**Universal dividing head for milling machines**

**Who needs it**
- Toolrooms and small job shops that cut gears, splines, flutes and cams on a milling machine. They need a bolt-on head that turns work through exact angles and holds it there.

**What it must do**
- Give every number of divisions from 2 to 50 by hand crank, and further numbers when geared to its own spindle.
- Gear to the table's leadscrew for helical milling.
- Suit existing index tables: 40 crank turns to one spindle turn.
- Let the spindle be freed and turned by hand for quick settings.
- Tilt from level to vertical, with at least 3° spare at each end. The crank stays in one place.
- Read tilt and spindle angle to 15 minutes or finer.

**Loads and accuracy**
- Work up to 80 kg between centres; cutting torque up to 50 Nm.
- Lost motion at the spindle no more than 5 minutes.
- Hand levers need no more than 120 N.

**Must fit**
- Tailstock centre height 100 ± 0.05 mm; table slots 14 mm, M12 bolts.
- Morse 3 tooling in front, Morse 3 gear arbor behind; 18 mm bar through the spindle.
- Chuck flange: short taper 41.275 mm, 7°7.5′ a side, three M8 screws on a 56 mm circle.
- Change gears: module 1.5, bore 18 mm, 6 mm key, 12 to 20 mm wide. Their bracket has a 32 mm bore and an M14 support rod.

**Size and surroundings**
- Sole within 250 × 200 mm; complete head under 50 kg.
- Chips and coolant all day; oiled once a day.

**Business**
- 600 a year, middle-priced.
- Made by a machine-tool builder. It cannot grind threads, and its gear hobs cut only straight and helical teeth.

## Design

## What the cut asks of the head

The torque of 50 Nm can arrive in two ways. In plain indexing a clamp holds the spindle. In helical milling the clamp is open and the drive carries the cut.

I take the full 80 kg, about 800 N, at the spindle nose. The nose is 133 mm ahead of the tilt axis, so the tilting moment is 800 × 0.133 = 106 Nm.

The centre height of 100 mm sets the scale. A tilting drum of 81 mm radius leaves room for a cradle floor. That floor is 11.5 mm thick under the drum, and 7.5 mm over the key groove.

## Four choices that set the layout

| Question | Chosen | Rejected, and why |
|---|---|---|
| Where the crank sits | On the tilt axis, geared 1:1 to the worm | Straight on the worm: crank, plate and geared drive would swing round the tilt axis at 48 mm radius |
| Link from change gears to hole plate | Crossed helical gears | Bevels: our hobs cannot cut them |
| Front spindle bearing | Adjustable bronze cone | A 60 × 95 taper roller with 10 mm of iron round it is 115 mm across, the whole gap between the cheeks |
| Spindle clamp | Slit collar | A pad pressed on the spindle with 4,200 N: 0.12 × 4,200 × 0.026 = 13 Nm, as much again at the bearings |

## Forty to one, without running back

A single-start worm drives a 40-tooth wheel. Module 1.75 gives a 70.2 mm wheel, a 25.8 mm worm and 48 mm between centres. Module 2 with the same worm would need 53 mm and leave only 4 mm of iron outside the worm's sleeve.

The lead angle is 3.9°, so the worm holds by itself while friction is above 0.07. At 50 Nm the tooth force is 50 / 0.0351 = 1,425 N. I estimate flank pressure at 60 Nm as 345 MPa against 425 MPa allowed for centrifugally cast CuSn12, which the wheel therefore needs, still to be tested. The wheel is throated so that the worm bears along a line.

Two 32-tooth spur gears of module 1.5 also have 48 mm centres, which puts the crank shaft on the tilt axis. The worm's gear rolls round its mate during tilting. With the pin seated, 90° of tilt therefore turns the spindle 90 / 40 = 2.25°, so the tilt is set first.

## Freeing the spindle and setting the mesh

The worm runs in a sleeve bored 3 mm off centre. Turning the sleeve 100° moves the worm out 4.5 mm, about 0.6 mm clear of the wheel. On the way back its lever meets an eccentric post, which sets the mesh. Two nuts set the worm's end play.

In one direction of torque, the worm's 1,425 N thrust pulls its sleeve off the body. A firm pull of about 40 N on the 45 mm lever of the M6 hand lock clamps with only about 1,500 N. If that lock alone held the sleeve and slackened in a helical cut, the work could turn under the running cutter. So an M6 socket screw, the hold screw, clamps the sleeve's flange through the same arc slot. At 8 Nm it pulls about 6,700 N, which leaves about 5,275 N on the flange under full thrust. At friction 0.12 and 31 mm radius this resists 0.12 × 5,275 × 0.031 = 20 Nm of turning; I estimate that the drive brings 6 Nm at most.

The hold screw must be tight before every helical cut, and is eased with its key before the worm is swung out. In plain indexing the spindle clamp takes the cut, so the screw may stay eased and the hand lock alone frees the worm.

## Holding spindle and tilt

100 N on the clamp lever, 89.5 mm from the screw, gives about 4,200 N in an M12 × 1.5 thread. The collar's back acts as a hinge and multiplies this by 64.5 / 28.5. At friction 0.12 it holds 59 Nm.

Four M10 bolts at 25 Nm pull about 12.5 kN each on two straps. Friction on the 160 mm journals is 2 × 0.12 × 50,000 × 0.08 = 960 Nm, nine times the tilting moment. A pin in a notch ends the travel at 5° down and 95° up.

## Spindle

The cone is 54 to 60 mm in diameter and 60 mm long. An 800 N load at the nose puts about 1,350 N on it, or 0.4 MPa. A threaded ring takes thrust on the face of the bush, so the cone cannot wedge. The bore is 20 mm, with a Morse 3 socket at each end.

## Plates, pin and geared drive

Two reversible plates carry 22 circles, from 24 to 66 holes. The holes are 2.5 mm in diameter, with 2 mm of steel between circles. They are blind: two opposed holes leave 1.5 mm in the 10 mm plate. Two sector arms mark the count.

For geared work the plate lock is opened and the input shaft turns the plate 1:1. The seated pin carries the crank along. A change gear replaces one of two spacers on the shaft.

## Materials and making at 600 a year

Iron castings suit this volume. Threads are standard sizes.

| Pieces | Material | Process and what it asks |
|---|---|---|
| Base, swivel body, gear cover | cast iron | sand cast, cored where hollow, then machined: draft, fillets, open chambers |
| Straps | ductile iron | sand cast, milled; they bend when bolted |
| Spindle | C45 | turned, hardened, ground: reliefs, soft tail thread |
| Cone bush, worm wheel | bronze CuSn12 | turned, the wheel from a centrifugal casting; wheel teeth milled on five axes, as our hobs cut no throat |
| Worm | 31CrMoV9 | turned, nitrided, journals ground, flanks polished |
| Helical gears | 31CrMoV9 | hobbed, nitrided |
| Spur gears | C45 | hobbed |
| Eccentric and input sleeves, bearing plate | cast iron | turned from bar |
| Plate sleeve | ductile iron | turned, reamed |
| Hole plates | C45 | turned, index holes drilled on both faces with one drill size |
| Crank, clamp collar, locating keys | C45 | milled from bar |
| Sector arms | C45 | laser cut, milled |
| Tilt vernier | DC01 | laser cut, rolled |
| Crank and input shafts, levers, clamp screw, mesh stop, spindle nuts, thrust ring, worm thrust nut, index pin | C45 | turned |
| Graduated ring, spacers, gear washer, pillar, collar, lock screw, grip, barrel, knob | 11SMnPb30 | turned; spacer ribs hobbed |
| Sector and pin springs | spring steel | cut and dished; coiled |

Standard screws, nuts and washers, parallel keys, circlips, dowels, ball knobs, oilers and the worm's hand lock are bought.

## Order of assembly

1. Press the bush and oilers into the body. Build the worm into its sleeve, slide it in, and fit hold screw and hand lock loosely.
2. Lower in pillar, collar and wheel, then push the spindle through collar and wheel from the front.
3. Fit the nuts, set the cone and add the graduated ring. Fit clamp screw, levers and mesh stop, set the mesh, and tighten hold screw and hand lock.
4. Close the body and add spur gears and crank shaft.
5. Lay the body in the base and bolt on the straps. Fit stop pin and vernier.
6. Build the cover with its sleeves, helical gears and input shaft, and screw it on.
7. Fit plate, sector arms, spacers and nuts. Crank and second plate are packed loose.

## Check against the brief

| Target | Verdict |
|---|---|
| 40 turns; divisions 2 to 50 | Met; every number to 60 |
| Geared indexing, helical milling | Provided; drive torque to be tested, hold screw hazard open (see below) |
| Spindle freed by hand | Met, worm clear by about 0.6 mm; after a helical cut the hold screw is eased first, with a key |
| Tilt, 3° spare, fixed crank | Met, 5° spare |
| Reading to 15 minutes | Lines and verniers give 10 minutes on both scales; their figures must still be added to the model |
| 80 kg | Met: 0.4 MPa on the cone against about 7 MPa usual for tin bronze; tilt friction 960 Nm against 106 Nm |
| 50 Nm | 59 Nm calculated at the clamp; worm drive to be tested |
| Lost motion 5 minutes | 0.03 mm at the wheel is 2.9 minutes, the spur gears add 0.7; not yet shown, as 0.01 mm of play at the wheel's key adds 1.6. Key fit and worm journal play to be worked out, then tested |
| Levers 120 N | Clamp needs 100 N, hand lock about 40 N; friction and the worm's lever to be tested |
| Centre height ± 0.05 | To be measured on each head |
| Slots, tapers, flange, gears, bracket | Met; the input shaft is 57.6 mm above the table, so a gear of more than 74 teeth on it must hang past the table's end |
| 18 mm bar | Met, 20 mm |
| Sole 250 × 200 | Met, 226 × 172 mm |
| Under 50 kg | Met, 43.5 kg with crank and both plates |
| Chips, daily oil | Teeth enclosed, seven oilers; no seals in the model, only close gaps. If these let coolant in when tested, seals must be added |
| Middle price | Not costed |

Weak spots, of which I accept all but the first two:
- The hold screw helps only when it is tightened. If it is left eased in a helical cut, the worm's sleeve hangs on the hand lock alone, and the work can turn under the running cutter. This stays open: the sleeve needs a lock that engages by itself when the worm is in mesh, and the model has none yet.
- The crossed helicals and their bearings pass only about a third of the input torque, by estimate. What the change gears must bring for a 50 Nm cut has to be worked out before release.
- Five-axis wheel teeth cost more than hobbed ones.
- Friction alone holds the tilt.
- There is no plunger for direct indexing; the freed spindle is set by its scale.

design.py (build123d, millimetres) builds the pieces and their assembly, and ends with product, the parts list, where each made piece names the folder of its shop programs. Its other words: bodies: what moves as one, the first standing still; joins: how the copies of a body hold; joints: a tree, each at 0 in the pose drawn; flexible: thin and springy; stops: copies that meet at the end of a range; couples: gears, screws, belts and cables; springs: their two ends; order: each copy with the way it comes from, and how far; show: about six seconds of the product at work; stands: false if it is held, hung or bolted down; mounted: what a wall, door or bench holds; beside: lies by the product; carries: the load of its use; yearly: how many are made in a year; spec: the ratings, loads, sizes and flows of such a product; turn: leaves its place by turning. Part 1 of 3:

FILE: design.py
from dataclasses import dataclass
from math import acos, atan, cos, degrees, hypot, pi, radians, sin, tan

from build123d import *


# Places count from the point where the spindle's axis (y, nose at +y) crosses the tilt axis (z). The sole is at -x.
RUN, SLIP, END_PLAY, INPUT_PLAY, SIDE_PLAY = 0.04, 0.02, 0.1, 0.25, 0.05
CLOSE, SET = 0.02, 0.01  # play of a ground journal, and what is left where a nut sets it
TIGHT, SNUG, DOWEL_TIGHT = 0.035, 0.02, 0.01
BUSHED = 0.06  # play in the pressed input sleeve, whose bore closes a little
EDGE, FINE_EDGE, DRAFT, BLEND = 0.5, 0.2, 1, 3
TILT, TILT_RANGE = 5, 100
KEY_W, KEY_SUNK, KEY_PROUD, SHORT_KEY, LONG_KEY = 5, 3, 2.3, 12, 25  # DIN 6885 A
CLIPS = {16: (15.2, 1, 1.1), 25: (23.9, 1.2, 1.3)}  # DIN 471: groove, thickness, slot
SINK_D, OILER_D, OILER_SINK, OIL_WAY, FLATS_Z = 11.6, 8, 11.5, 3, (2, 10)

# Base and straps
CENTRE_HEIGHT, BASE_L, SIDE, CHEEK_IN, THRUST, FLOOR = 100, 226, 85, 57.5, 59.5, 24
CRADLE_Y, CRADLE_X, CRADLE_R, SCOOP_REAR = 97, -29, 88.5, -49
SCOOP_FRONT, DRAIN_D = -64, 12  # the trough drains into the table's slot
JOURNAL_D, GROOVE_R, GROOVE_W = 160, 90, 16
TENON_W, TENON_L, TENON_H, TENON_SUNK, TENON_Y = 14, 22, 9, 4, 72  # for T-slot 14
SLOT_W, SLOT_Y, SLOT_SEAT, SLOT_SEAT_X = 14, 101, 32, -78  # M12 table bolts
SLOT_R, SLOT_FLARE = (SLOT_W + 1) / 2, BASE_L / 2 - 1  # the corners of the slot's mouth are broken
ROD_AT, ROD_SEAT, ROD_SEAT_Y, ROD_M, ROD_DEEP = (-34, -71.5), 25, -110, 14, 22  # quadrant rod, M14
STRAP_R, EAR_X, EAR_Y, SPLIT, BOLT_Y, BOLT_L = 93.5, 34, 111.5, 0.8, 101, 50
TILT_PIN_R, TILT_PIN_AT, TILT_PIN_D, NOTCH_W, NOTCH_Z = 85.5, 120, 6, 8, -54.5
VERNIER_AT, VERNIER_ARC, VERNIER_W, VERNIER_T, VERNIER_SCREW, VERNIER_Z = -47, 22, 7, 1.5, 8.5, 63.1
VERNIER_CUT = 10  # round ends of the strap's notch, in which the vernier lies level with the scale
VERNIER_TICKS = [k * 11 / 6 for k in range(-3, 4)]  # six parts on eleven degrees read ten minutes

# Swivel body
DRUM_R, BAND_R, BAND_Z, BODY_END = 81, 88, 46, 88
RECESS_D, RECESS_Y = 73, -62
BOSS_D, BOSS_Y, BUSH_D, REAR_D = 86, 87, 70, 40
CHAMBER_R, CHAMBER_FLOOR, CHAMBER_Y, WHEEL_ROOM = 64, -68, (-28, 31), 42
LID_D, LID_Z, LID_SCREW_R, LID_HOLE, PILOT_D = 152, 80, 70, 36, 12
TICK, TILT_TICK_L, DIAL_TICK_L = 0.2, 5, 4  # lines are as deep as wide
VERNIER_R = BAND_R - VERNIER_T

# Worm drive
RATIO, WORM_M, CENTRES, WHEEL_W, BACKLASH, LEAD_ANGLE = 40, 1.75, 48, 16, 0.1, 3.88
WHEEL_D = RATIO * WORM_M / cos(radians(LEAD_ANGLE))
WORM_D, LEAD, WORM_HALF = 2 * CENTRES - WHEEL_D, pi * WHEEL_D / RATIO, 20
WHEEL_RIM, WHEEL_BORE, WHEEL_HUB, WHEEL_END, WHEEL_SCREW, THROAT_R = 75, 42, 58, -22, -15, WORM_D / 2 - WORM_M
WHEEL_KEY_W, WHEEL_KEY_H, WHEEL_KEY_L, WHEEL_KEY_SUNK, WHEEL_KEY_Z = 12, 8, 28, 5, -8
SPUR_M, SPUR_TEETH, SPUR_W, SPUR_L, SPUR_BORE, SPUR_Z = 1.5, 32, 10, 16, 16, 89
SLEEVE_D, THROW, THROW_AT, RELEASE, TAKE_UP, SLEEVE_TOP, SLEEVE_FLOOR, WINDOW = 42, 3, -50, 100, 8, 60, -58, 26
FLANGE_D, FLANGE_T, ARC_R, ARC_W, ARC_AT, HOLD_AT, HANDLE_AT = 76, 6, 31, 6.1, 90, 50, 100
HUB_D, HUB_END, LEVER_Z, LEVER_AT, LEVER_SEAT, LEVER_L, LEVER_D, LEVER_M = 45, -110, -101, -5, 21.5, 34, 12, 8
STOP_D, STOP_H, STOP_THROW, STOP_REACH = 18, 18, 4, 46.5  # turning the stop feeds the worm up to 0.2 deeper
WORM_NUT_M, WORM_NUT_L, WORM_NUT_FLATS, WORM_END = 12, 10, 18, -128

# Spindle clamp
CLAMP_D, CLAMP_W, CLAMP_HINGE, JAW_H, JAW_END, SLIT, CLAMP_XY = 52, 20, 5, 38, 47, 2, (36, 19)
CLAMP_M, CLAMP_PITCH, CLAMP_TIP, CLAMP_WASHER, PILLAR_D, PILLAR_FOOT = 12, 1.5, 22, 2.5, 20, -71
CLAMP_TURN, CLAMP_AT, CLAMP_SEAT, CLAMP_LEVER_L, CLAMP_LEVER_D, CLAMP_LEVER_M = 45, 60, 11.5, 70, 14, 10
CLAMP_BACK = 163  # here its lever meets the ball of the worm's lever, which keeps the screw in

# Gear cover and input
RIM_R, CUP_R, COVER_TOP, FOOT_R, LUG_R, LUG_X, FOOT_TOP, WALL = 78, 83, 169, 89, 98, (-95, 1), 111, 8
COVER_SCREW_R, COVER_SCREW_AT, COVER_SEAT, COVER_SEAT_D = 87.5, (105, 150, 210, 263), 98, 11
HELICAL_M, HELICAL_TEETH, HELIX, HELICAL_W, HELICAL_BORE = 1.5, 20, 45, 14, 25
INPUT_X, INPUT_Z = -HELICAL_M * HELICAL_TEETH / cos(radians(HELIX)), 125
ARM_D, ARM_END, ARM_IN, QUILL_D, QUILL_END, INPUT_D, CHANGE_D = 43, -153, -30, 32, -198, 22, 18
SPACER_L, RIBS, RIB_M, WASHER_T = 19, 37, 1, 4
QUILL_SEAT, QUILL_GRIP = 28, 38
INPUT_COLLAR, CHANGE_L = 3, 30  # a change gear 12 to 20 wide takes the place of one of the two spacers
HUB_Z, HUB_TOP, HUB_BORE, GEAR_ROOM = INPUT_Z + HELICAL_W / 2 + END_PLAY, 152, 30, 103
LOCK_Z, LOCK_Y, LOCK_TURN = 163, 86, 90
HUB_OILER_Z, ARM_OILER_Y, OIL_GROOVE = 144, -105, (140, 5, 1)

# Indexing
PLATE_D, PLATE_Z, SPIGOT_D, PLATE_SCREW_R, HOLE_D, HOLE_DEEP = 147, 159, 24, 19, 2.5, 3.5
CIRCLES = ((54, 57, 58, 59, 62, 66), (46, 47, 49, 51, 53))  # face and back
SECOND_CIRCLES = ((24, 25, 28, 30, 34, 37), (38, 39, 41, 42, 43))  # the rest of the standard 22
CIRCLE_R = [47.5 + 4.5 * k for k in range(6)]
RING_R, RING_HUB, SECTOR_H, SECTOR_L, SECTOR_W, BEVEL, BEVEL_X, SECTOR_BLEND = 32, 47, 8, 70, 10, 7.5, 38, 4
SECTOR_AT, OPENING, SECTOR_SCREW = 27, 66, (20.5, -8)
DISH_R, DISH_T, DISH_H, DISH_GAP, DISH_EYE = 29, 0.6, 4.8, 36, (-22, 3, 8)  # drawn free; the collar flattens it by 0.4
COLLAR_Z, COLLAR_TOP, SHAFT_D, SEAT_FOOT, SEAT_TOP, SHAFT_TOP, CRANK_KEY_Z = 182, 188, 15, 190, 206, 219, 199
COLLAR_M = 22  # it passes over the crank's key

# Spindle: Morse 3 sockets and the short nose taper
MORSE_D, MORSE_RATE, BORE_D, NOSE_D, NOSE_ANGLE, NOSE_L = 23.825, 0.0502, 20, 41.275, 7.125, 11
TAIL_Y, TAIL_M, NUT_D, NUT_Y, NUT_SCREW_R, NUT_PIN_R = -84, 38, 68, (-80, -68), 25, 27
NUT_SCREW_AT, NUT_PIN_AT = -85, -55
CONE_D, CONE_RATE, CONE_Y, FACE_Y, FACE_D, FACE_SCREW_R = 60, 0.1, (32, 92), 122, 72, 28  # a chuck plate clears the straps
JOURNAL_Y, SHOULDER_Y = RECESS_Y + 4, 105
THRUST_D, THRUST_M, THRUST_SCREW_Y, DRAW_IN = 80, 64, 98, 1.5  # with the thrust ring eased, the rear nuts draw the cone in
DIAL_D, DIAL_Y, DIAL_SCREW_Y = 88, (92.3, 120), 113
BOSS_OILER_Y, REAR_OILER_Y = 78, -44

# Crank
CRANK_W, CRANK_T, CRANK_HUB, CRANK_R, GRIP_R, STEM_M = 24, 10, 19.5, 72, 66, 12
CRANK_WEB = 2.5  # the nut clamps it on the shaft's step, and the hub stays clear of the plate sleeve
BARREL_FLATS, GRIP_FLATS = 18, 12
BARREL_D, BARREL_L, STEM_L, PIN_D, PIN_SHANK, PIN_COLLAR, PIN_LIFT, TIP_L = 20, 32, 24, 5, 6, 8.5, 13, 4
PARK_R, PARK_D, PARK_L, PARK_LIFT = 6.5, 3, 20, 12  # pulled and turned, the knob rests on the park pin, with the tip above the sector arms
SPRING_D, SPRING_WIRE, SPRING_Z = 6.6, 0.6, (-8, 22)
PIN_TIP, GUIDE_END = COVER_TOP - SEAT_TOP - CRANK_WEB - 3, SPRING_Z[0] + PIN_LIFT

LOW, HIGH = (Align.CENTER, Align.CENTER, Align.MIN), (Align.CENTER, Align.CENTER, Align.MAX)
CUT = Mode.SUBTRACT
ALONG_X, ALONG_Y, FLIP = Rot(0, 90, 0), Rot(-90, 0, 0), Rot(180, 0, 0)


def polar(r, angle):
    return r * cos(radians(angle)), r * sin(radians(angle))


def circle_of(r, count, start=0):
    return [polar(r, start + 360 * k / count) for k in range(count)]


def steps(start, *lands, edge=EDGE, bore=False):
    """A turned line of (diameter, z). A land is (d, end) or, tapered, (d, d at its end, end); outer corners are chamfered."""
    way, line = (-1 if bore else 1), []
    for k, (*d, end) in enumerate(lands):
        a, b = d[0], d[-1]
        rise = way * (a - lands[k - 1][-2]) if k else 99
        fall = way * (b - lands[k + 1][0]) if k + 1 < len(lands) else 99
        c0, c1, slope = min(edge, rise / 4), min(edge, fall / 4), (b - a) / (end - start)
        line += [(a - 2 * way * c0, start), (a + slope * c0, start + c0)] if c0 > 0.1 else [(a, start)] * (abs(rise) > 1e-6)
        line += [(b - slope * c1, end - c1), (b - 2 * way * c1, end)] if c1 > 0.1 else [(b, end)]
        start = end
    return line


def bore(start, *lands, edge=EDGE):
    return steps(start, *lands, edge=edge, bore=True)


def half(line, blends=()):
    """The half section through points (diameter, z); blends are (number of the point, radius)."""
    with BuildSketch(Plane.XZ) as section:
        with BuildLine():
            Polyline([(d / 2, z) for d, z in line], close=True)
        make_face()
        for k, radius in blends:
            fillet(section.vertices().sort_by_distance((line[k][0] / 2, line[k][1], 0))[0], radius)
    return section.sketch


@dataclass
class Turned:
    """A round blank. Grooves are (d, from, to); outside threads are (d, pitch, from, to)."""
    outside: list
    inside: list = ()
    grooves: list = ()
    threads: list = ()

    def section(self):
        inside = self.inside or [(0, self.outside[0][1]), (0, self.outside[-1][1])]
        face = half(self.outside + inside[::-1])
        for d, a, b in self.grooves:
            face -= half([(d, a), (d + 12, a), (d + 12, b), (d, b)])
        return face


def rod(d, start, end, at=Location()):
    return at * Pos(0, 0, start) * Solid.make_cylinder(d / 2, end - start)


def drilled(d, depth, at=Location(), core=None, deeper=0):
    """A blind hole down from z = 0 with its drill point; a tapped one goes on deeper at its core size."""
    core = core or d
    line = [(0, 0), (d, 0), (d, -depth)] + [(core, -depth), (core, -depth - deeper)] * bool(deeper)
    with BuildPart() as hole:
        revolve(half(line + [(0, -depth - deeper - 0.3 * core)]))
    return at * hole.part


PITCH = {3: 0.5, 4: 0.7, 5: 0.8, 6: 1, 8: 1.25, 10: 1.5, 12: 1.75, 14: 2, 16: 2}


def tap_drill(m):
    return round(m - PITCH[m] + 0.01, 1)


def tapped(m, depth, at=Location()):
    return drilled(m, depth, at, tap_drill(m), 2 * PITCH[m])


def key_place(d, z, sunk=KEY_SUNK):
    return Pos(d / 2 - sunk, 0, z) * ALONG_X


def keyseat(d, z, length=SHORT_KEY, width=KEY_W, sunk=KEY_SUNK):
    with BuildPart() as seat:
        with BuildSketch(key_place(d, z, sunk)):
            SlotOverall(length, width)
        extrude(amount=sunk)
    return seat.part


def keyway(d, width=KEY_W, proud=KEY_PROUD):
    return Pos(0, -width / 2, -300) * Solid.make_box(d / 2 + proud, width, 600)


def flats(across):
    return [Pos(0, side * (across / 2 + 5), FLATS_Z[0]) * Pos(-20, -5) * Solid.make_box(40, 10, FLATS_Z[1] - FLATS_Z[0]) for side in (-1, 1)]


def degree_scale(zero, marks, edge, length):
    """Lines (angle, from, to) along a drum; fives are half as long again, tens twice as long."""
    return [(zero + k, edge, edge + length * (2 + (k % 5 == 0) + (k % 10 == 0)) / 2) for k in marks]


def engraved(r, lines):
    vee = Face(Wire.make_polygon([(r - TICK, 0), (r + TICK, -TICK), (r + TICK, TICK)]))
    return [Rot(0, 0, angle) * Pos(0, 0, start) * Solid.extrude(vee, (0, 0, end - start)) for angle, start, end in lines]


def tip_d(module, count, helix=0):
    return round(module * (count / cos(radians(helix)) + 2), 2)


def teeth(module, count, start, end, helix=0):
    """A wheel with 20 degree involute teeth, right-handed; at half its width a tooth lies on +x."""
    r, pressure = module * count / 2 / cos(radians(helix)), tan(radians(20)) / cos(radians(helix))
    base, root, tip = r / hypot(1, pressure), r - 1.25 * module, r + module
    involute = lambda radius: tan(a := acos(min(base / radius, 1))) - a
    flank = lambda radius: degrees((pi * r / count - BACKLASH) / 2 / r + involute(r) - involute(radius))
    twist, low = degrees((end - start) * tan(radians(helix)) / r), max(base, root)
    with BuildSketch(Plane.XY.offset(start)) as outline:
        with BuildLine():
            for k in range(count):
                at = 360 * k / count - twist / 2
                for side in (-1, 1):
                    ThreePointArc([polar(q, at + side * flank(q)) for q in (low, (low + tip) / 2, tip)])
                    if low > root:
                        Line([polar(q, at + side * flank(low)) for q in (root, low)])
                ThreePointArc([polar(tip, at + side * flank(tip)) for side in (-1, 0, 1)])
                ThreePointArc([polar(root, at + a) for a in (flank(low), 180 / count, 360 / count - flank(low))])
        make_face()
    if helix:
        return Solid.extrude_linear_with_rotation(outline.sketch.face(), (0, 0, start), (0, 0, end - start), twist)
    return Solid.extrude(outline.sketch.face(), (0, 0, end - start))


def wheel_gap(z):
    """The tooth gap that the worm's thread rolls out in the plane z of its wheel."""
    outer, inner, flanks = WORM_D / 2 - 1.3 * WORM_M, ((WORM_D / 2 + 1.25 * WORM_M) ** 2 - z * z) ** 0.5, []
    for side in (-1, 1):
        points = []
        for u in (outer + (inner - outer) * k / 4 for k in range(5)):
            r, deep = hypot(u, z), u - WORM_D / 2
            along = side * (LEAD / 4 + CLOSE / 2 - (r - WORM_D / 2) * tan(radians(20))) - LEAD / 2 / pi * atan(z / u)
            slope = LEAD / 2 / pi * z / r**2 - side * tan(radians(20)) * u / r
            touch = -deep / slope
            points.append(Vector(deep - WHEEL_D / 2, touch, z).rotate(Axis.Z, degrees(2 * (touch - along) / WHEEL_D)))
        flanks.append(Edge.make_spline(points, parameters=list(range(5))))
    root = Edge.make_three_point_arc(flanks[0] @ 1, (flanks[0] @ 1 + flanks[1] @ 1) / 2 + Vector(0.35 * WORM_M, 0), flanks[1] @ 1)
    return Wire([*flanks, root, Edge.make_line(flanks[0] @ 0, flanks[1] @ 0)])


def lever_blank(m, d, length):
    stud, pitch = m + 2, PITCH[m]
    return Turned(steps(-stud, (m, 0), (d, length), (6, length + 10)), grooves=[(m - 1.4 * pitch, -2, 0), (4.6, length, length + 1.6)],
                  threads=[(m, pitch, -stud, -2), (6, 1, length + 1.6, length + 10)])


def clip_groove(d, z, way=1):
    return (CLIPS[d][0], *sorted((z, z + way * CLIPS[d][2])))


WORM_IN_SLEEVE = polar(THROW, THROW_AT)
SLEEVE_AT = (-CENTRES - WORM_IN_SLEEVE[0], -WORM_IN_SLEEVE[1])
LOCK_SEAT, HOLD_SEAT = [Pos(*SLEEVE_AT, -BODY_END) * Pos(*polar(ARC_R, angle)) * FLIP for angle in (ARC_AT, HOLD_AT)]
STOP_SEAT = Pos(*SLEEVE_AT, -BODY_END) * Rot(0, 0, LEVER_AT) * Pos(STOP_REACH, (LEVER_D + STOP_D) / 2) * FLIP
ARC = (HOLD_AT - TAKE_UP, ARC_AT + RELEASE)  # one slot for the hand lock and the hold screw
COVER_SCREWS = [polar(COVER_SCREW_R, a) for a in COVER_SCREW_AT]
INPUT_AXIS = Pos(INPUT_X, 0, INPUT_Z) * ALONG_Y
MORSE_L, CONE_SMALL = (MORSE_D - BORE_D) / MORSE_RATE, CONE_D - CONE_RATE * (CONE_Y[1] - CONE_Y[0])
SPUR_TOP, GEAR_FOOT, QUILL_IN = SPUR_Z + SPUR_W, INPUT_Z - HELICAL_W / 2, ARM_IN + 2
CHANGE_SEAT = QUILL_END - INPUT_PLAY - INPUT_COLLAR
WORM_KEY_Z, SHAFT_KEY_Z, INPUT_KEY_Z, CHANGE_KEY_Z = SPUR_TOP - SPUR_L / 2, SPUR_Z + SPUR_L / 2, -3, CHANGE_SEAT - CHANGE_L / 2
WORM_TIP, WORM_FOOT, SPACER_END = round(WORM_D + 2 * WORM_M, 2), HUB_END + 5, CHANGE_SEAT - 2 * SPACER_L
LOCK_TIP, INPUT_END = PLATE_D / 2 + PITCH[6] * LOCK_TURN / 360, SPACER_END - 19
TILT_SCALE = degree_scale(VERNIER_AT, range(-TILT - 6, TILT_RANGE - TILT + 7), THRUST, -TILT_TICK_L)
DIAL_SCALE = degree_scale(0, range(360), DIAL_Y[0], DIAL_TICK_L)
DIAL_VERNIER = [(angle, CONE_Y[1], BOSS_Y) for angle in VERNIER_TICKS]
# Oilers, each with the depth of its hole; at work +x is up
BODY_OILERS = [(Pos(BOSS_D / 2 - 0.5, BOSS_OILER_Y) * ALONG_X, 10),  # cone bearing
               (Pos(0, REAR_OILER_Y, -BODY_END) * FLIP, 70),  # rear journal and thrust nut
               (Pos(DRUM_R - 0.5, 0) * ALONG_X, 20)]  # wheel, and the well under it in which the worm and its journals run
COVER_OILERS = [(Pos(CUP_R - 4, 0, HUB_OILER_Z) * ALONG_X, 67),  # plate sleeve and crank shaft
                (Pos(CUP_R - 3, 0, INPUT_Z) * ALONG_X, 10),  # helical gears
                (Pos(FOOT_R - 0.5, 0, SPUR_Z + SPUR_W / 2) * ALONG_X, 12),  # spur gears
                (Pos(INPUT_X + ARM_D / 2, ARM_OILER_Y, INPUT_Z) * ALONG_X, 10)]  # input shaft

SPINDLE = Turned(
    steps(TAIL_Y, (TAIL_M, JOURNAL_Y), (REAR_D - CLOSE, WHEEL_END - 2), (WHEEL_BORE - SLIP, WHEEL_W / 2), (CLAMP_D - RUN, CONE_Y[0]),
          (CONE_SMALL - SET, CONE_D + CONE_RATE * DRAW_IN - SET, CONE_Y[1] + DRAW_IN), (THRUST_M, SHOULDER_Y), (FACE_D - SLIP, FACE_Y),
          (NOSE_D, NOSE_D - 2 * NOSE_L * tan(radians(NOSE_ANGLE)), FACE_Y + NOSE_L)),
    bore(TAIL_Y, (MORSE_D, BORE_D, TAIL_Y + MORSE_L), (BORE_D, FACE_Y + NOSE_L - MORSE_L), (BORE_D, MORSE_D, FACE_Y + NOSE_L), edge=1),
    [(TAIL_M - 2.3, JOURNAL_Y - 3, JOURNAL_Y), (THRUST_M - 2.3, SHOULDER_Y - 3, SHOULDER_Y)],
    [(TAIL_M, 1.5, TAIL_Y, JOURNAL_Y - 3), (THRUST_M, 1.5, CONE_Y[1] + DRAW_IN, SHOULDER_Y - 3)])
BUSH = Turned(steps(CONE_Y[0], (BUSH_D + TIGHT, BOSS_Y), (DIAL_D, CONE_Y[1])), bore(CONE_Y[0], (CONE_SMALL, CONE_D, CONE_Y[1])))
THRUST_RING = Turned(steps(CONE_Y[1], (THRUST_D, SHOULDER_Y - DRAW_IN)), bore(CONE_Y[1], (THRUST_M, SHOULDER_Y - DRAW_IN)))
DIAL = Turned(steps(DIAL_Y[0], (DIAL_D, DIAL_Y[1])), bore(DIAL_Y[0], (THRUST_D + 2, SHOULDER_Y), (FACE_D, DIAL_Y[1])))
THRUST_NUT = Turned(steps(NUT_Y[1], (NUT_D - 2, RECESS_Y - SET)), bore(NUT_Y[1], (TAIL_M, RECESS_Y - SET)))
REAR_NUT = Turned(steps(NUT_Y[0], (NUT_D, NUT_Y[1])), bore(NUT_Y[0], (TAIL_M, NUT_Y[1])))
WHEEL = Turned(steps(WHEEL_END, (WHEEL_HUB, -WHEEL_W / 2), (WHEEL_RIM, WHEEL_W / 2), edge=0), bore(WHEEL_END, (WHEEL_BORE, WHEEL_W / 2)))
WORM = Turned(
    steps(WORM_END, (WORM_NUT_M, WORM_FOOT), (16 - CLOSE, -WORM_HALF - 6), (20, -WORM_HALF), (WORM_TIP, WORM_HALF),
          (WORM_TIP, 30 - CLOSE, WORM_HALF + 10), (30 - CLOSE, SLEEVE_TOP), (35, SLEEVE_TOP + 5), (22, SPUR_TOP - SPUR_L), (SPUR_BORE - SLIP, SPUR_TOP + 2.5)),
    grooves=[(WORM_NUT_M - 1.5, WORM_FOOT - 2, WORM_FOOT), (20, WORM_HALF, WORM_HALF + 10), clip_groove(SPUR_BORE, SPUR_TOP)],
    threads=[(WORM_NUT_M, 1, WORM_END, WORM_FOOT - 2)])
WORM_NUT = Turned(steps(0, (30, FLATS_Z[0]), (22, WORM_NUT_L)), bore(0, (WORM_NUT_M, WORM_NUT_L), edge=0))
ECCENTRIC = Turned(steps(HUB_END, (HUB_D, -BODY_END - FLANGE_T), (FLANGE_D, -BODY_END), (SLEEVE_D - RUN, SLEEVE_TOP)))
MESH_STOP = Turned(steps(0, (STOP_D, STOP_H)))
WORM_SEATS = [(17, HUB_END, SLEEVE_FLOOR), (16, SLEEVE_FLOOR, -WINDOW - 2), (30, -WINDOW - 2, SLEEVE_TOP)]
SPUR = Turned(steps(0, (tip_d(SPUR_M, SPUR_TEETH), SPUR_W), (26, SPUR_L), edge=0), bore(0, (SPUR_BORE, SPUR_L)))
HELICAL = Turned(steps(-HELICAL_W / 2, (tip_d(HELICAL_M, HELICAL_TEETH, HELIX), HELICAL_W / 2), edge=0),
                 bore(-HELICAL_W / 2, (HELICAL_BORE, HELICAL_W / 2)))
INPUT_GEAR = Turned(steps(QUILL_IN, (QUILL_SEAT, -HELICAL_W / 2), (tip_d(HELICAL_M, HELICAL_TEETH, HELIX), HELICAL_W / 2), edge=0),
                    bore(QUILL_IN, (SPUR_BORE, HELICAL_W / 2)))
LID = Turned(steps(LID_Z, (LID_D - END_PLAY, BODY_END), (24, SPUR_Z - RUN)), bore(LID_Z, (PILOT_D, SPUR_Z - RUN)))
CRANK_SHAFT = Turned(
    steps(LID_Z, (PILOT_D - RUN, SPUR_Z + 0.5), (SPUR_BORE - SLIP, SPUR_Z + SPUR_L), (22, GEAR_FOOT - 3.3), (SHAFT_D - RUN, SEAT_TOP), (10, SHAFT_TOP)),
    grooves=[(SHAFT_D - 0.6, SEAT_FOOT, SEAT_FOOT + 1.1), (7.7, SEAT_TOP, SEAT_TOP + 2.65)], threads=[(10, 1.5, SEAT_TOP + 2.65, SHAFT_TOP)])
PLATE_SLEEVE = Turned(
    steps(GEAR_FOOT - 3, (HELICAL_BORE - SLIP, HUB_Z - END_PLAY), (HUB_BORE - RUN, HUB_TOP), (50, PLATE_Z), (SPIGOT_D - RUN, COLLAR_Z), (COLLAR_M, COLLAR_TOP)),
    bore(GEAR_FOOT - 3, (SHAFT_D, COLLAR_TOP)),
    [clip_groove(HELICAL_BORE, GEAR_FOOT, -1), (HUB_BORE - 2, HUB_OILER_Z - 2, HUB_OILER_Z + 2), (COLLAR_M - 1.5, COLLAR_Z, COLLAR_Z + 1.6)],
    [(COLLAR_M, 1, COLLAR_Z + 1.6, COLLAR_TOP)])
PLATE = Turned(steps(PLATE_Z, (PLATE_D, COVER_TOP)), bore(PLATE_Z, (SPIGOT_D, COVER_TOP)))
COLLAR = Turned(steps(COLLAR_Z, (33, COLLAR_Z + 1.5), (30, COLLAR_TOP - 0.3)), bore(COLLAR_Z, (COLLAR_M, COLLAR_TOP - 0.3), edge=0))
INPUT_SHAFT = Turned(
    steps(INPUT_END, (14, CHANGE_SEAT - CHANGE_L), (CHANGE_D - SLIP, CHANGE_SEAT), (30, QUILL_END - INPUT_PLAY), (INPUT_D - BUSHED, QUILL_IN),
          (SPUR_BORE - SLIP, HELICAL_W / 2 + 3)),
    grooves=[(11, CHANGE_SEAT - CHANGE_L - 4, CHANGE_SEAT - CHANGE_L), clip_groove(SPUR_BORE, HELICAL_W / 2)],
    threads=[(14, 2, INPUT_END, CHANGE_SEAT - CHANGE_L - 4)])
QUILL = Turned(
    steps(QUILL_END, (QUILL_D - SLIP, ARM_END), (QUILL_SEAT + TIGHT, ARM_END + QUILL_GRIP),
          (QUILL_SEAT + TIGHT, QUILL_SEAT - SLIP, ARM_END + QUILL_GRIP + 4), (QUILL_SEAT - SLIP, QUILL_IN)),
    bore(QUILL_END, (INPUT_D, QUILL_IN)), [(QUILL_SEAT - 1.5, ARM_OILER_Y - 2, ARM_OILER_Y + 2)])
SPACER = Turned(steps(0, (tip_d(RIB_M, RIBS) - 2, tip_d(RIB_M, RIBS), 1), (tip_d(RIB_M, RIBS), SPACER_L), edge=0), bore(0, (CHANGE_D, SPACER_L)))
GEAR_WASHER = Turned(steps(0, (37, WASHER_T), edge=1), bore(0, (14.5, WASHER_T), edge=0))
LOCK_SCREW = Turned(steps(LOCK_TIP, (4, LOCK_TIP + 2), (6, LOCK_Y + 3), (12, LOCK_Y + 7), (26, LOCK_Y + 14)),
                    grooves=[(4.5, LOCK_Y + 1, LOCK_Y + 3)], threads=[(6, 1, LOCK_TIP + 2, LOCK_Y + 1)])
CLAMP_SCREW = Turned(steps(HUB_END, (28, -BODY_END - CLAMP_WASHER), (CLAMP_M, CLAMP_TIP)), threads=[(CLAMP_M, CLAMP_PITCH, -8, CLAMP_TIP)])
PILLAR = Turned(steps(PILLAR_FOOT, (PILLAR_D - 0.2, -JAW_H)), bore(PILLAR_FOOT, (CLAMP_M + 0.5, -JAW_H), edge=0))
LEVER, CLAMP_LEVER = lever_blank(LEVER_M, LEVER_D, LEVER_L), lever_blank(CLAMP_LEVER_M, CLAMP_LEVER_D, CLAMP_LEVER_L)
BARREL = Turned(steps(-STEM_L, (STEM_M, 0), (BARREL_D, BARREL_L)),
                bore(-STEM_L, (PIN_COLLAR, GUIDE_END), (PIN_COLLAR - 0.5, GUIDE_END + 0.5), (SPRING_D + 0.4, SPRING_Z[1]), (PIN_D + 0.2, BARREL_L), edge=0),
                threads=[(STEM_M, 1, -STEM_L, -6)])
PIN = Turned(steps(PIN_TIP, (HOLE_D - RUN, PIN_TIP + TIP_L), (HOLE_D - RUN, PIN_SHANK, PIN_TIP + 2 * TIP_L), (PIN_SHANK, -STEM_L),
                   (PIN_COLLAR - RUN, SPRING_Z[0]), (PIN_D - 0.1, BARREL_L), (4, BARREL_L + 8), edge=0.3),
             grooves=[(3, BARREL_L, BARREL_L + 1.6)], threads=[(4, 0.7, BARREL_L + 1.6, BARREL_L + 8)])
KNOB = Turned(steps(0, (BARREL_D, 8), (CRANK_W, 20), edge=1))
GRIP = Turned(steps(-CRANK_T, (8, 0), (14, 10), (14, CRANK_W, 38), (CRANK_W, 48), (CRANK_W, 14, 56)), grooves=[(6.2, -2, 0)], threads=[(8, 1.25, -CRANK_T, -2)])


def turned(blank):
    with BuildPart() as piece:
        revolve(blank.section())
    return piece.part


def rims(piece, axis, level):
    """The outlines of the flat faces that lie across the axis at that level."""
    return ShapeList(face.outer_wire() for face in piece.faces().filter_by(axis).filter_by_position(axis, level - 0.01, level + 0.01))


def edges_at(piece, *points):
    return [piece.edges().sort_by_distance(at)[0] for at in points]


def base_casting(stock=0):
    lean = tan(radians(DRAFT))
    floor = FLOOR - CENTRE_HEIGHT
    with BuildPart() as casting:
        with BuildSketch(Plane.YZ.offset(-CENTRE_HEIGHT - stock)):
            RectangleRounded(BASE_L + 2 * stock * lean, 2 * (SIDE + (CENTRE_HEIGHT + stock) * lean), 5 + stock * lean)
        extrude(amount=CENTRE_HEIGHT + 2 * stock, taper=DRAFT)
        with BuildSketch(Plane.XZ) as gap:  # between the cheeks
            low, high = CHEEK_IN + floor * lean, CHEEK_IN + 10 * lean
            Polygon((floor, -low), (10, -high), (10, high), (floor, low), align=None)
            fillet(gap.vertices().group_by(Axis.X)[0], 5)
        extrude(amount=BASE_L, both=True, mode=CUT)
        ends = [e for e in casting.edges() if abs(e.center().Y) > EAR_Y - 1 and abs(e.center().Z) < THRUST and e.center().X > floor - 1]
        fillet(ends, 2)
        add(cradle())
        fillet([e for e in casting.edges(Select.NEW) if abs(e.center().Y) > CRADLE_Y - 5], BLEND)
        revolve(half([(0, -CHEEK_IN), (2 * CRADLE_R, 2 - CHEEK_IN), (2 * CRADLE_R, CHEEK_IN - 2), (0, CHEEK_IN)]), mode=CUT)
        add(rod(JOURNAL_D - 2 * stock, -100, 100), mode=CUT)
    return casting.part


def cradle():
    """The trough between the cheeks; its ends are scooped for the spindle."""
    with BuildPart() as trough:
        with BuildSketch():
            Polygon((-80, -CRADLE_Y - 1), (CRADLE_X, -CRADLE_Y), (CRADLE_X, CRADLE_Y), (-80, CRADLE_Y + 1), align=None)
        extrude(amount=THRUST + 2, both=True)
        for way, bottom in ((1, SCOOP_REAR), (-1, SCOOP_FRONT)):
            with BuildSketch(Plane.XZ):
                with BuildLine():
                    lip = ThreePointArc((CRADLE_X, -THRUST - 3), (bottom, 0), (CRADLE_X, THRUST + 3))
                    Line(lip @ 0, lip @ 1)
                make_face()
            extrude(amount=way * BASE_L, dir=(0, -1, 0), mode=CUT)
        fillet([e for e in trough.edges() if abs(e.center().Y) > CRADLE_Y and e.geom_type != GeomType.LINE], 4)
    return trough.part


def make_base():
    with BuildPart() as base:
        add(base_casting())
        sole, joints = rims(base, Axis.X, -CENTRE_HEIGHT), rims(base, Axis.X, 0)
        chamfer([*sole.edges(), *joints.edges(), *edges_at(base, (-JOURNAL_D / 2, 0, -SIDE))], EDGE)
        split(bisect_by=Plane.XY.offset(SIDE), keep=Keep.BOTTOM)  # face for the cover
        chamfer([e for e in rims(base, Axis.Z, SIDE).edges() if e.center().X < -2 * EDGE], EDGE)
        add(rod(TILT_PIN_D - DOWEL_TIGHT, -100, -THRUST, Pos(*polar(TILT_PIN_R, TILT_PIN_AT))), mode=CUT)
        add([rod(2 * GROOVE_R, z, z + GROOVE_W) for z in (-THRUST, THRUST - GROOVE_W)], mode=CUT)
        with Locations((-CENTRE_HEIGHT, 0, 0)):
            Box(2 * TENON_SUNK, 2 * BASE_L, TENON_W, mode=CUT)
        with BuildSketch(Plane.XZ):  # the broken edges of the key groove
            with Locations((-CENTRE_HEIGHT, 0)):
                Polygon((FINE_EDGE, -TENON_W / 2), (FINE_EDGE, TENON_W / 2), (FINE_EDGE - 1, TENON_W / 2 + 1), (FINE_EDGE - 1, -TENON_W / 2 - 1), align=None)
        extrude(amount=BASE_L, both=True, mode=CUT)
        add(rod(DRAIN_D, -CENTRE_HEIGHT, 0, ALONG_X), mode=CUT)
        for x, width in ((-CENTRE_HEIGHT, 2 * SLOT_R), (SLOT_SEAT_X, SLOT_SEAT)):
            with BuildSketch(Plane.YZ.offset(x)):
                with Locations((-SLOT_Y - 20, 0), (SLOT_Y + 20, 0)):
                    SlotCenterToCenter(40, width)
                for side in (-1, 1):
                    with Locations((side * (SLOT_FLARE + SLOT_R), 0)):
                        RegularPolygon(2 * SLOT_R, 4)
            extrude(amount=CENTRE_HEIGHT, mode=CUT)
        for side in (-1, 1):
            add(tapped(5, 11, Pos(TENON_SUNK - CENTRE_HEIGHT, side * TENON_Y, 0) * ALONG_X * FLIP), mode=CUT)
            add([tapped(10, 19, Pos(0, side * BOLT_Y, z) * ALONG_X) for z in (-BOLT_Z, BOLT_Z)], mode=CUT)
        add([tapped(6, 14, Pos(*at, SIDE)) for at in COVER_SCREWS], mode=CUT)
        seat = Pos(ROD_AT[0], ROD_SEAT_Y, ROD_AT[1]) * ALONG_Y * FLIP
        add([rod(ROD_SEAT, 0, 5, seat), tapped(ROD_M, ROD_DEEP, seat)], mode=CUT)
        slots = [(x, y, z) for x in (-CENTRE_HEIGHT, SLOT_SEAT_X) for y in (-SLOT_Y - 5, SLOT_Y + 5) for z in (-SLOT_R, SLOT_R)]
        chamfer(edges_at(base, *slots, (seat * Pos(0, ROD_M / 2)).position, (seat * Pos(-ROD_SEAT / 2, 0, 2)).position), EDGE)
        chamfer(edges_at(base, (SCOOP_REAR, SLOT_SEAT / 2 - SLOT_Y, 0), (SCOOP_FRONT, SLOT_Y - SLOT_SEAT / 2, 0)), EDGE)  # over the bolts' seats
        chamfer(edges_at(base, *[(TENON_SUNK - CENTRE_HEIGHT, y, 0) for y in (SLOT_R - SLOT_Y, DRAIN_D / 2, SLOT_Y - SLOT_R)]), FINE_EDGE)
    return base.part


STRAP_W, BOLT_Z = SIDE - CHEEK_IN - 0.5, (SIDE + CHEEK_IN - 0.5) / 2


def strap_casting():
    """Parted at half its width, with stock in the seat and on the joint; +z faces the drum."""
    with BuildPart() as casting:
        with BuildSketch() as outline:
            Circle(STRAP_R)
            Rectangle(2 * EAR_X + 3, 2 * EAR_Y)
            fillet(outline.vertices().filter_by(lambda v: v.Y != 0), BLEND + 1)
            split(bisect_by=Plane.YZ.offset(SPLIT - 3))
        extrude(amount=STRAP_W / 2, taper=DRAFT + 0.5)
        fillet(casting.edges().group_by(Axis.Z)[-1], 2)
        Cone(JOURNAL_D / 2 - 3, JOURNAL_D / 2 - 2.5, STRAP_W / 2, align=LOW, mode=CUT)
        mirror(about=Plane.XY)
    return casting.part


def make_strap():
    with BuildPart() as strap:
        add(strap_casting())
        split(bisect_by=Plane.YZ.offset(SPLIT))
        add([rod(JOURNAL_D, -20, BOLT_Z - THRUST), rod(2 * GROOVE_R, BOLT_Z - THRUST, 20)], mode=CUT)
        for y in (-BOLT_Y, BOLT_Y):
            add([rod(11, 0, EAR_X, Pos(0, y) * ALONG_X), rod(20, EAR_X, 60, Pos(0, y) * ALONG_X)], mode=CUT)
    return strap.part


def vernier_screws(r, z):
    return [Rot(0, 0, a) * Pos(r, 0, z) * ALONG_X for a in (-VERNIER_SCREW, VERNIER_SCREW)]


VERNIER_HOLES = [Rot(0, 0, -VERNIER_AT) * at for at in vernier_screws(VERNIER_R, BOLT_Z - VERNIER_Z)]
VERNIER_ENDS, VERNIER_FLOOR = [side * VERNIER_ARC / 2 - VERNIER_AT for side in (-1, 1)], BOLT_Z - VERNIER_Z - VERNIER_W / 2 - 0.4


def make_vernier_strap():
    with BuildPart() as strap:
        add(make_strap())
        with BuildSketch(Plane.XY.offset(VERNIER_FLOOR)):
            SlotArc(Edge.make_circle(VERNIER_R + VERNIER_CUT / 2, Plane.XY, *VERNIER_ENDS), VERNIER_CUT)
        extrude(amount=STRAP_W, mode=CUT)
        add([rod(3, -8, 1, at) for at in VERNIER_HOLES], mode=CUT)
    return strap.part


def make_vernier():
    with BuildPart() as strip:
        with BuildSketch(Plane.XZ.rotated((0, 0, -VERNIER_ARC / 2))):
            with Locations((VERNIER_R + VERNIER_T / 2, 0)):
                Rectangle(VERNIER_T, VERNIER_W)
        revolve(revolution_arc=VERNIER_ARC)
        add([rod(3.4, -1, 3, at) for at in vernier_screws(VERNIER_R, 0)], mode=CUT)
        with Locations([Rot(0, 0, a) * Pos(BAND_R, 0, -VERNIER_W / 2) for a in VERNIER_TICKS]):
            Box(0.6, 0.15, VERNIER_W, mode=CUT)
    return strip.part


def make_tenon():
    with BuildPart() as tenon:
        with BuildSketch():
            RectangleRounded(TENON_W - SLIP, TENON_L, 2)
        extrude(amount=TENON_H)
        with Locations((0, 0, TENON_H)):
            CounterBoreHole(5.5 / 2, 5, 5.5)
    return tenon.part


def body_casting(stock=0):
    """The outside of the drum: bands, journals and the boss of the front bearing."""
    band, journal, shoulder = 2 * (BAND_R + stock), JOURNAL_D - RUN + 2 * stock, THRUST - SIDE_PLAY / 2 + stock
    end = [(2 * DRUM_R, BAND_Z - 5), (band, BAND_Z + stock * 5 / (BAND_R - DRUM_R)), (band, shoulder - EDGE), (band - 2 * EDGE, shoulder),
           (journal, shoulder + stock), (journal, BODY_END + 2 * stock - EDGE), (journal - 2 * EDGE, BODY_END + 2 * stock), (0, BODY_END + 2 * stock)]
    with BuildPart() as casting:
        revolve(half([(d, -z) for d, z in end[::-1]] + end, [(len(end) - 1, 5), (len(end), 5)]))
        with Locations(ALONG_Y * Pos(0, 0, BOSS_Y + stock)):
            Cone(BOSS_D / 2 + 0.5, BOSS_D / 2 - stock / 44, 22 + stock, align=HIGH)
    return casting.part


def chamber(top=BODY_END):
    """The cored room round the worm wheel, less the bosses of the bearings, the eccentric and the rear oil way."""
    with BuildPart() as room:
        with BuildSketch(Plane.XY.offset(CHAMBER_FLOOR)) as plan:
            Circle(CHAMBER_R)
            with Locations(SLEEVE_AT):
                Circle(SLEEVE_D / 2 + WALL, mode=CUT)
            with Locations((-CHAMBER_R, 0)):
                Rectangle(40, 2 * CHAMBER_R, mode=CUT)
            fillet(plan.vertices().filter_by(lambda v: v.X < -30), 5)
        extrude(amount=top - CHAMBER_FLOOR)
        fillet(room.edges().group_by(Axis.Z)[0], 4)
        add([rod(BOSS_D + 2, CHAMBER_Y[1], 90, ALONG_Y), rod(60, -90, CHAMBER_Y[0], ALONG_Y), rod(BOSS_D + 2, -90, RECESS_Y + 12, ALONG_Y)], mode=CUT)
        with BuildSketch():
            with Locations((0, REAR_OILER_Y - 15)):
                SlotCenterToCenter(30, 28, rotation=90)
        extrude(amount=-BODY_END, mode=CUT)
        add(rod(2 * WHEEL_ROOM, CHAMBER_Y[0] + 2, CHAMBER_Y[1], ALONG_Y))
    return room.part


NOTCH_SPARE = degrees((NOTCH_W - TILT_PIN_D) / 2 / TILT_PIN_R)
NOTCH_ARC = (TILT_PIN_AT - TILT + NOTCH_SPARE, TILT_PIN_AT - TILT + TILT_RANGE - NOTCH_SPARE)


def make_body():
    with BuildPart() as body:
        add(body_casting())
        add(chamber(), mode=CUT)
        add(rod(LID_D, LID_Z, 100), mode=CUT)
        add([rod(BUSH_D, 0, 100, ALONG_Y), rod(REAR_D, RECESS_Y, 0, ALONG_Y), rod(RECESS_D, -100, RECESS_Y, ALONG_Y)], mode=CUT)
        mouths = ((0, LID_D / 2, BODY_END), (0, -DRUM_R, RECESS_D / 2), (0, BOSS_Y, BUSH_D / 2), (0, BOSS_Y, BOSS_D / 2))
        chamfer(edges_at(body, *mouths), EDGE)
        add([rod(SLEEVE_D, -100, SLEEVE_TOP + 1, Pos(*SLEEVE_AT)), rod(SLEEVE_D - 0.5, SLEEVE_TOP + 1, 100, Pos(*SLEEVE_AT))], mode=CUT)
        add([rod(PILLAR_D, PILLAR_FOOT, 0, Pos(*CLAMP_XY)), rod(CLAMP_M + 0.5, -BODY_END, PILLAR_FOOT, Pos(*CLAMP_XY))], mode=CUT)
        add([tapped(5, 10, Pos(*at, LID_Z)) for at in circle_of(LID_SCREW_R, 3)], mode=CUT)
        add([tapped(6, 14, at) for at in (LOCK_SEAT, HOLD_SEAT, STOP_SEAT)], mode=CUT)
        add([rod(OILER_D, -depth, 2, at) for at, depth in BODY_OILERS], mode=CUT)
        add(engraved(BAND_R, TILT_SCALE), mode=CUT)
        with BuildSketch(Plane.XY.offset(NOTCH_Z)):  # its ends stop the tilt
            SlotArc(Edge.make_circle(TILT_PIN_R, Plane.XY, *NOTCH_ARC), NOTCH_W)
        extrude(amount=-10, mode=CUT)
    return body.part


def make_lid():
    with BuildPart() as lid:
        revolve(LID.section())
        add(rod(LID_HOLE, LID_Z, BODY_END, Pos(SLEEVE_AT[0], 0)), mode=CUT)
        with Locations([(*at, BODY_END) for at in circle_of(LID_SCREW_R, 3)]):
            CounterSinkHole(5.5 / 2, SINK_D / 2, counter_sink_angle=90)
    return lid.part


def make_bush():
    with BuildPart() as bush:
        revolve(BUSH.section())
        add(rod(OIL_WAY, 0, BUSH_D, Pos(0, 0, BOSS_OILER_Y) * ALONG_X), mode=CUT)
        add(engraved(DIAL_D / 2, DIAL_VERNIER), mode=CUT)
    return bush.part


def make_spindle():
    with BuildPart() as spindle:
        revolve(SPINDLE.section())
        add(keyseat(WHEEL_BORE, WHEEL_KEY_Z, WHEEL_KEY_L, WHEEL_KEY_W, WHEEL_KEY_SUNK), mode=CUT)
        add([tapped(8, 12, Pos(*at, FACE_Y)) for at in circle_of(FACE_SCREW_R, 3, 60)], mode=CUT)  # for the chuck flange
    return spindle.part


THRUST_HOLES = [Rot(0, 0, angle) * Pos(THRUST_D / 2, 0, THRUST_SCREW_Y) * ALONG_X for angle in (0, 120, 240)]


def make_thrust_ring():
    """Runs on the face of the bush and takes the thrust, so that the cone cannot wedge."""
    with BuildPart() as ring:
        revolve(THRUST_RING.section())
        add(rod(6, -10, 0, THRUST_HOLES[0]), mode=CUT)
        add([drilled(5, 4, at) for at in THRUST_HOLES[1:]], mode=CUT)  # for a hook spanner
    return ring.part


def make_dial():
    with BuildPart() as dial:
        revolve(DIAL.section())
        add(engraved(DIAL_D / 2, DIAL_SCALE), mode=CUT)
        add(rod(6, 0, DIAL_D, Pos(0, 0, DIAL_SCREW_Y) * ALONG_X), mode=CUT)
    return dial.part


def make_thrust_nut():
    """Sets the spindle's end play; the screws of the rear nut jack against it and lock both on the thread."""
    with BuildPart() as nut:
        revolve(THRUST_NUT.section())
        add([rod(4, NUT_Y[1], RECESS_Y, Pos(*at)) for at in circle_of(NUT_PIN_R, 2, NUT_PIN_AT)], mode=CUT)  # for a pin spanner
    return nut.part


def make_rear_nut():
    with BuildPart() as nut:
        revolve(REAR_NUT.section())
        add([rod(6, *NUT_Y, Pos(*at)) for at in circle_of(NUT_SCREW_R, 3, NUT_SCREW_AT)], mode=CUT)
        with Locations([Pos(*at, NUT_Y[0]) for at in circle_of(NUT_SCREW_R, 3, NUT_SCREW_AT)]):
            Cone(4, 0, 4, align=LOW, mode=CUT)
        add([drilled(4, 6, Pos(*at, NUT_Y[0]) * FLIP) for at in circle_of(NUT_PIN_R, 2, NUT_PIN_AT)], mode=CUT)  # for a pin spanner
    return nut.part


def make_worm_wheel():
    """Throated, so that the worm bears along a line."""
    gap = Solid.make_loft([wheel_gap(k * (WHEEL_W + 1) / 6) for k in range(-3, 4)])
    with BuildPart() as wheel:
        revolve(WHEEL.section())
        Torus(CENTRES, THROAT_R, mode=CUT)
        with PolarLocations(0, RATIO, 180 / RATIO):
            add(gap, mode=CUT)
        add(keyway(WHEEL_BORE, WHEEL_KEY_W, 3.3), mode=CUT)
        add(rod(6, -WHEEL_HUB, 0, Pos(0, 0, WHEEL_SCREW) * ALONG_Y), mode=CUT)
    return wheel.part


def make_worm():
    root, top = WORM_D / 2 - 1.25 * WORM_M, WORM_D / 2 + WORM_M + 0.2
    gap = lambda r: LEAD / 4 + (r - WORM_D / 2) * tan(radians(20))
    with BuildPart() as turn:
        sweep(half([(2 * root, -gap(root)), (2 * top, -gap(top)), (2 * top, gap(top)), (2 * root, gap(root))]),
              Edge.make_helix(LEAD, LEAD, WORM_D / 2), is_frenet=True)
    with BuildPart() as worm:
        revolve(WORM.section())
        for k in range(-4, 4):
            add(Pos(0, 0, k * LEAD) * turn.part, mode=CUT)
        add(keyseat(SPUR_BORE, WORM_KEY_Z), mode=CUT)
    return worm.part


def with_flats(blank, across):
    with BuildPart() as piece:
        revolve(blank.section())
        add(flats(across), mode=CUT)
    return piece.part


def make_worm_thrust_nut():
    """Bears on the end of the eccentric sleeve and sets the worm's end play; the thin nut locks it."""
    return with_flats(WORM_NUT, WORM_NUT_FLATS)


def make_mesh_stop():
    """An eccentric post that the worm's lever meets when the worm is in mesh."""
    with BuildPart() as post:
        revolve(MESH_STOP.section())
        add(rod(6.6, 0, STOP_H, Pos(-STOP_THROW, 0)), mode=CUT)
    return post.part


def lever_place(angle, seat):
    return Rot(0, 0, angle) * Pos(seat, 0, LEVER_Z) * ALONG_X


def make_eccentric():
    with BuildPart() as sleeve:
        revolve(ECCENTRIC.section())
        add([rod(*seat, Pos(*WORM_IN_SLEEVE)) for seat in WORM_SEATS], mode=CUT)
        with Locations(Rot(0, 0, RELEASE / 2 - 90) * Pos(0, SLEEVE_D / 2)):
            Box(2 * SLEEVE_D, SLEEVE_D, 2 * WINDOW, mode=CUT)  # window for the wheel
        with BuildSketch(Plane.XY.offset(-BODY_END)):
            SlotArc(Edge.make_circle(ARC_R, Plane.XY, *ARC), ARC_W)
        extrude(amount=-FLANGE_T, mode=CUT)
        seat = lever_place(LEVER_AT, LEVER_SEAT)
        add([rod(LEVER_D + 1, 0, 5, seat), rod(LEVER_M, -14, 0, seat)], mode=CUT)
    return sleeve.part


def make_clamp_screw():
    with BuildPart() as screw:
        revolve(CLAMP_SCREW.section())
        seat = lever_place(0, CLAMP_SEAT)
        add([rod(CLAMP_LEVER_D + 1, 0, 5, seat), tapped(CLAMP_LEVER_M, 15, seat)], mode=CUT)
    return screw.part

def clamp_outline():
    with BuildSketch() as outline:
        with BuildLine():
            back = CenterArc((JAW_H - CLAMP_D / 2 - CLAMP_HINGE, 0), JAW_H, 90, 180)
            Polyline(back @ 1, (JAW_END, -JAW_H), (JAW_END, JAW_H), back @ 0)
        make_face()
    return outline.sketch


def make_clamp_collar():
    """A slit collar round the spindle; the screw draws it shut and down on its pillar."""
    with BuildPart() as collar:
        extrude(clamp_outline(), CLAMP_W / 2, both=True)
        Cylinder(CLAMP_D / 2, CLAMP_W, mode=CUT)
        chamfer(collar.edges(Select.LAST).filter_by(GeomType.CIRCLE), EDGE)
        with Locations((JAW_END, 0)):
            Box(2 * JAW_END, SLIT, CLAMP_W, mode=CUT)
        screw = Pos(CLAMP_XY[0], 0) * ALONG_Y
        add([rod(CLAMP_M + 0.5, 0, JAW_H, screw), rod(CLAMP_M, -JAW_H, 0, screw)], mode=CUT)
    return collar.part


def make_clamp_pillar():
    return turned(PILLAR)


def make_lever():
    return with_flats(LEVER, LEVER_D - 2)


def make_clamp_lever():
    return with_flats(CLAMP_LEVER, CLAMP_LEVER_D - 2)


def make_spur_gear():
    with BuildPart() as gear:
        add(teeth(SPUR_M, SPUR_TEETH, 0, SPUR_W))
        add(rod(SPUR.outside[-1][0], 0, SPUR_L))
        revolve(half([(0, 0), *SPUR.inside, (0, SPUR_L)]), mode=CUT)
        add(keyway(SPUR_BORE), mode=CUT)
    return gear.part


def make_helical_gear():
    with BuildPart() as gear:
        add(teeth(HELICAL_M, HELICAL_TEETH, -HELICAL_W / 2, HELICAL_W / 2, HELIX))
        revolve(half([(0, -HELICAL_W / 2), *HELICAL.inside, (0, HELICAL_W / 2)]), mode=CUT)
        add(keyway(HELICAL_BORE), mode=CUT)  # a small key, as its seat is hollow
    return gear.part


def make_input_gear():
    with BuildPart() as gear:
        add(teeth(HELICAL_M, HELICAL_TEETH, -HELICAL_W / 2, HELICAL_W / 2, HELIX))
        add(rod(QUILL_SEAT, QUILL_IN, 0))
        revolve(half([(0, QUILL_IN), *INPUT_GEAR.inside, (0, HELICAL_W / 2)]), mode=CUT)
        add(keyway(SPUR_BORE), mode=CUT)
    return gear.part


def cover_casting():
    """The outside of the cover: foot with its screw lug, cup, input arm and lock boss."""
    back, front = LUG_X
    with BuildPart() as foot:
        with BuildSketch(Plane.XY.offset(SIDE)) as plan:
            Polygon((back, 0), (back + 3, -LUG_R - 5), (front - 2, -LUG_R - 5), (front + 45, 0), (front - 2, LUG_R + 5), (back + 3, LUG_R + 5), align=None)
            Circle(LUG_R, mode=Mode.INTERSECT)
            Circle(FOOT_R)
            fillet(plan.vertices().filter_by(lambda v: v.X < FOOT_R - 1), BLEND + 1)
        extrude(amount=50)
        revolve(half([(0, 0), (2 * LUG_R + 20, 0), (2 * LUG_R + 20, FOOT_TOP - 1), (0, FOOT_TOP + LUG_R / 10)]), mode=Mode.INTERSECT)
        fillet([e for e in foot.edges() if e.bounding_box().min.Z > FOOT_TOP - 1 and e.bounding_box().max.Z < FOOT_TOP + 3], BLEND)
    with BuildPart() as arm:
        revolve(half([(0, ARM_END - 1.5), (ARM_D, ARM_END - 1.5), (ARM_D + 4.5, ARM_IN), (0, ARM_IN)], [(1, BLEND)]))
    with BuildPart() as casting:
        revolve(half([(0, SIDE + 5), (2 * CUP_R, SIDE + 5), (2 * RIM_R, COVER_TOP), (0, COVER_TOP)]))
        add(INPUT_AXIS * Rot(0, 0, 90) * arm.part)
        fillet(casting.edges(Select.NEW), 2 * BLEND)
        add(foot.part)
        fillet(casting.edges(Select.NEW), 2.5)
        with Locations(Pos(0, LOCK_Y, LOCK_Z) * ALONG_Y):
            Cone(9, 8, 16, align=HIGH)
        fillet(rims(casting, Axis.Y, LOCK_Y).edges(), BLEND / 2)
    return casting.part


def cover_room(stock=0):
    """The cored inside, less the hub of the plate sleeve, the inner end of the arm and the rib of an oil way."""
    roof = HUB_TOP - 1
    with BuildPart() as room:
        revolve(half([(0, SIDE - stock), (2 * (CUP_R - WALL) + 2, SIDE - stock), (2 * (CUP_R - WALL), FOOT_TOP), (2 * (RIM_R - WALL) + 2, roof),
                      (68, roof), (40, roof - 10), (38, HUB_Z - 2), (0, HUB_Z - 2)], [(3, 5)]))
        with BuildSketch(Plane.XZ.offset(-ARM_IN)):
            with Locations((INPUT_X, INPUT_Z + 20)):
                SlotCenterToCenter(40, ARM_D, rotation=90)
        extrude(amount=CUP_R, mode=CUT)
        with BuildSketch(Plane.YZ):
            with Locations((0, HUB_OILER_Z + 10)):
                SlotCenterToCenter(20, 2 * WALL, rotation=90)
        extrude(amount=CUP_R, mode=CUT)
    return room.part
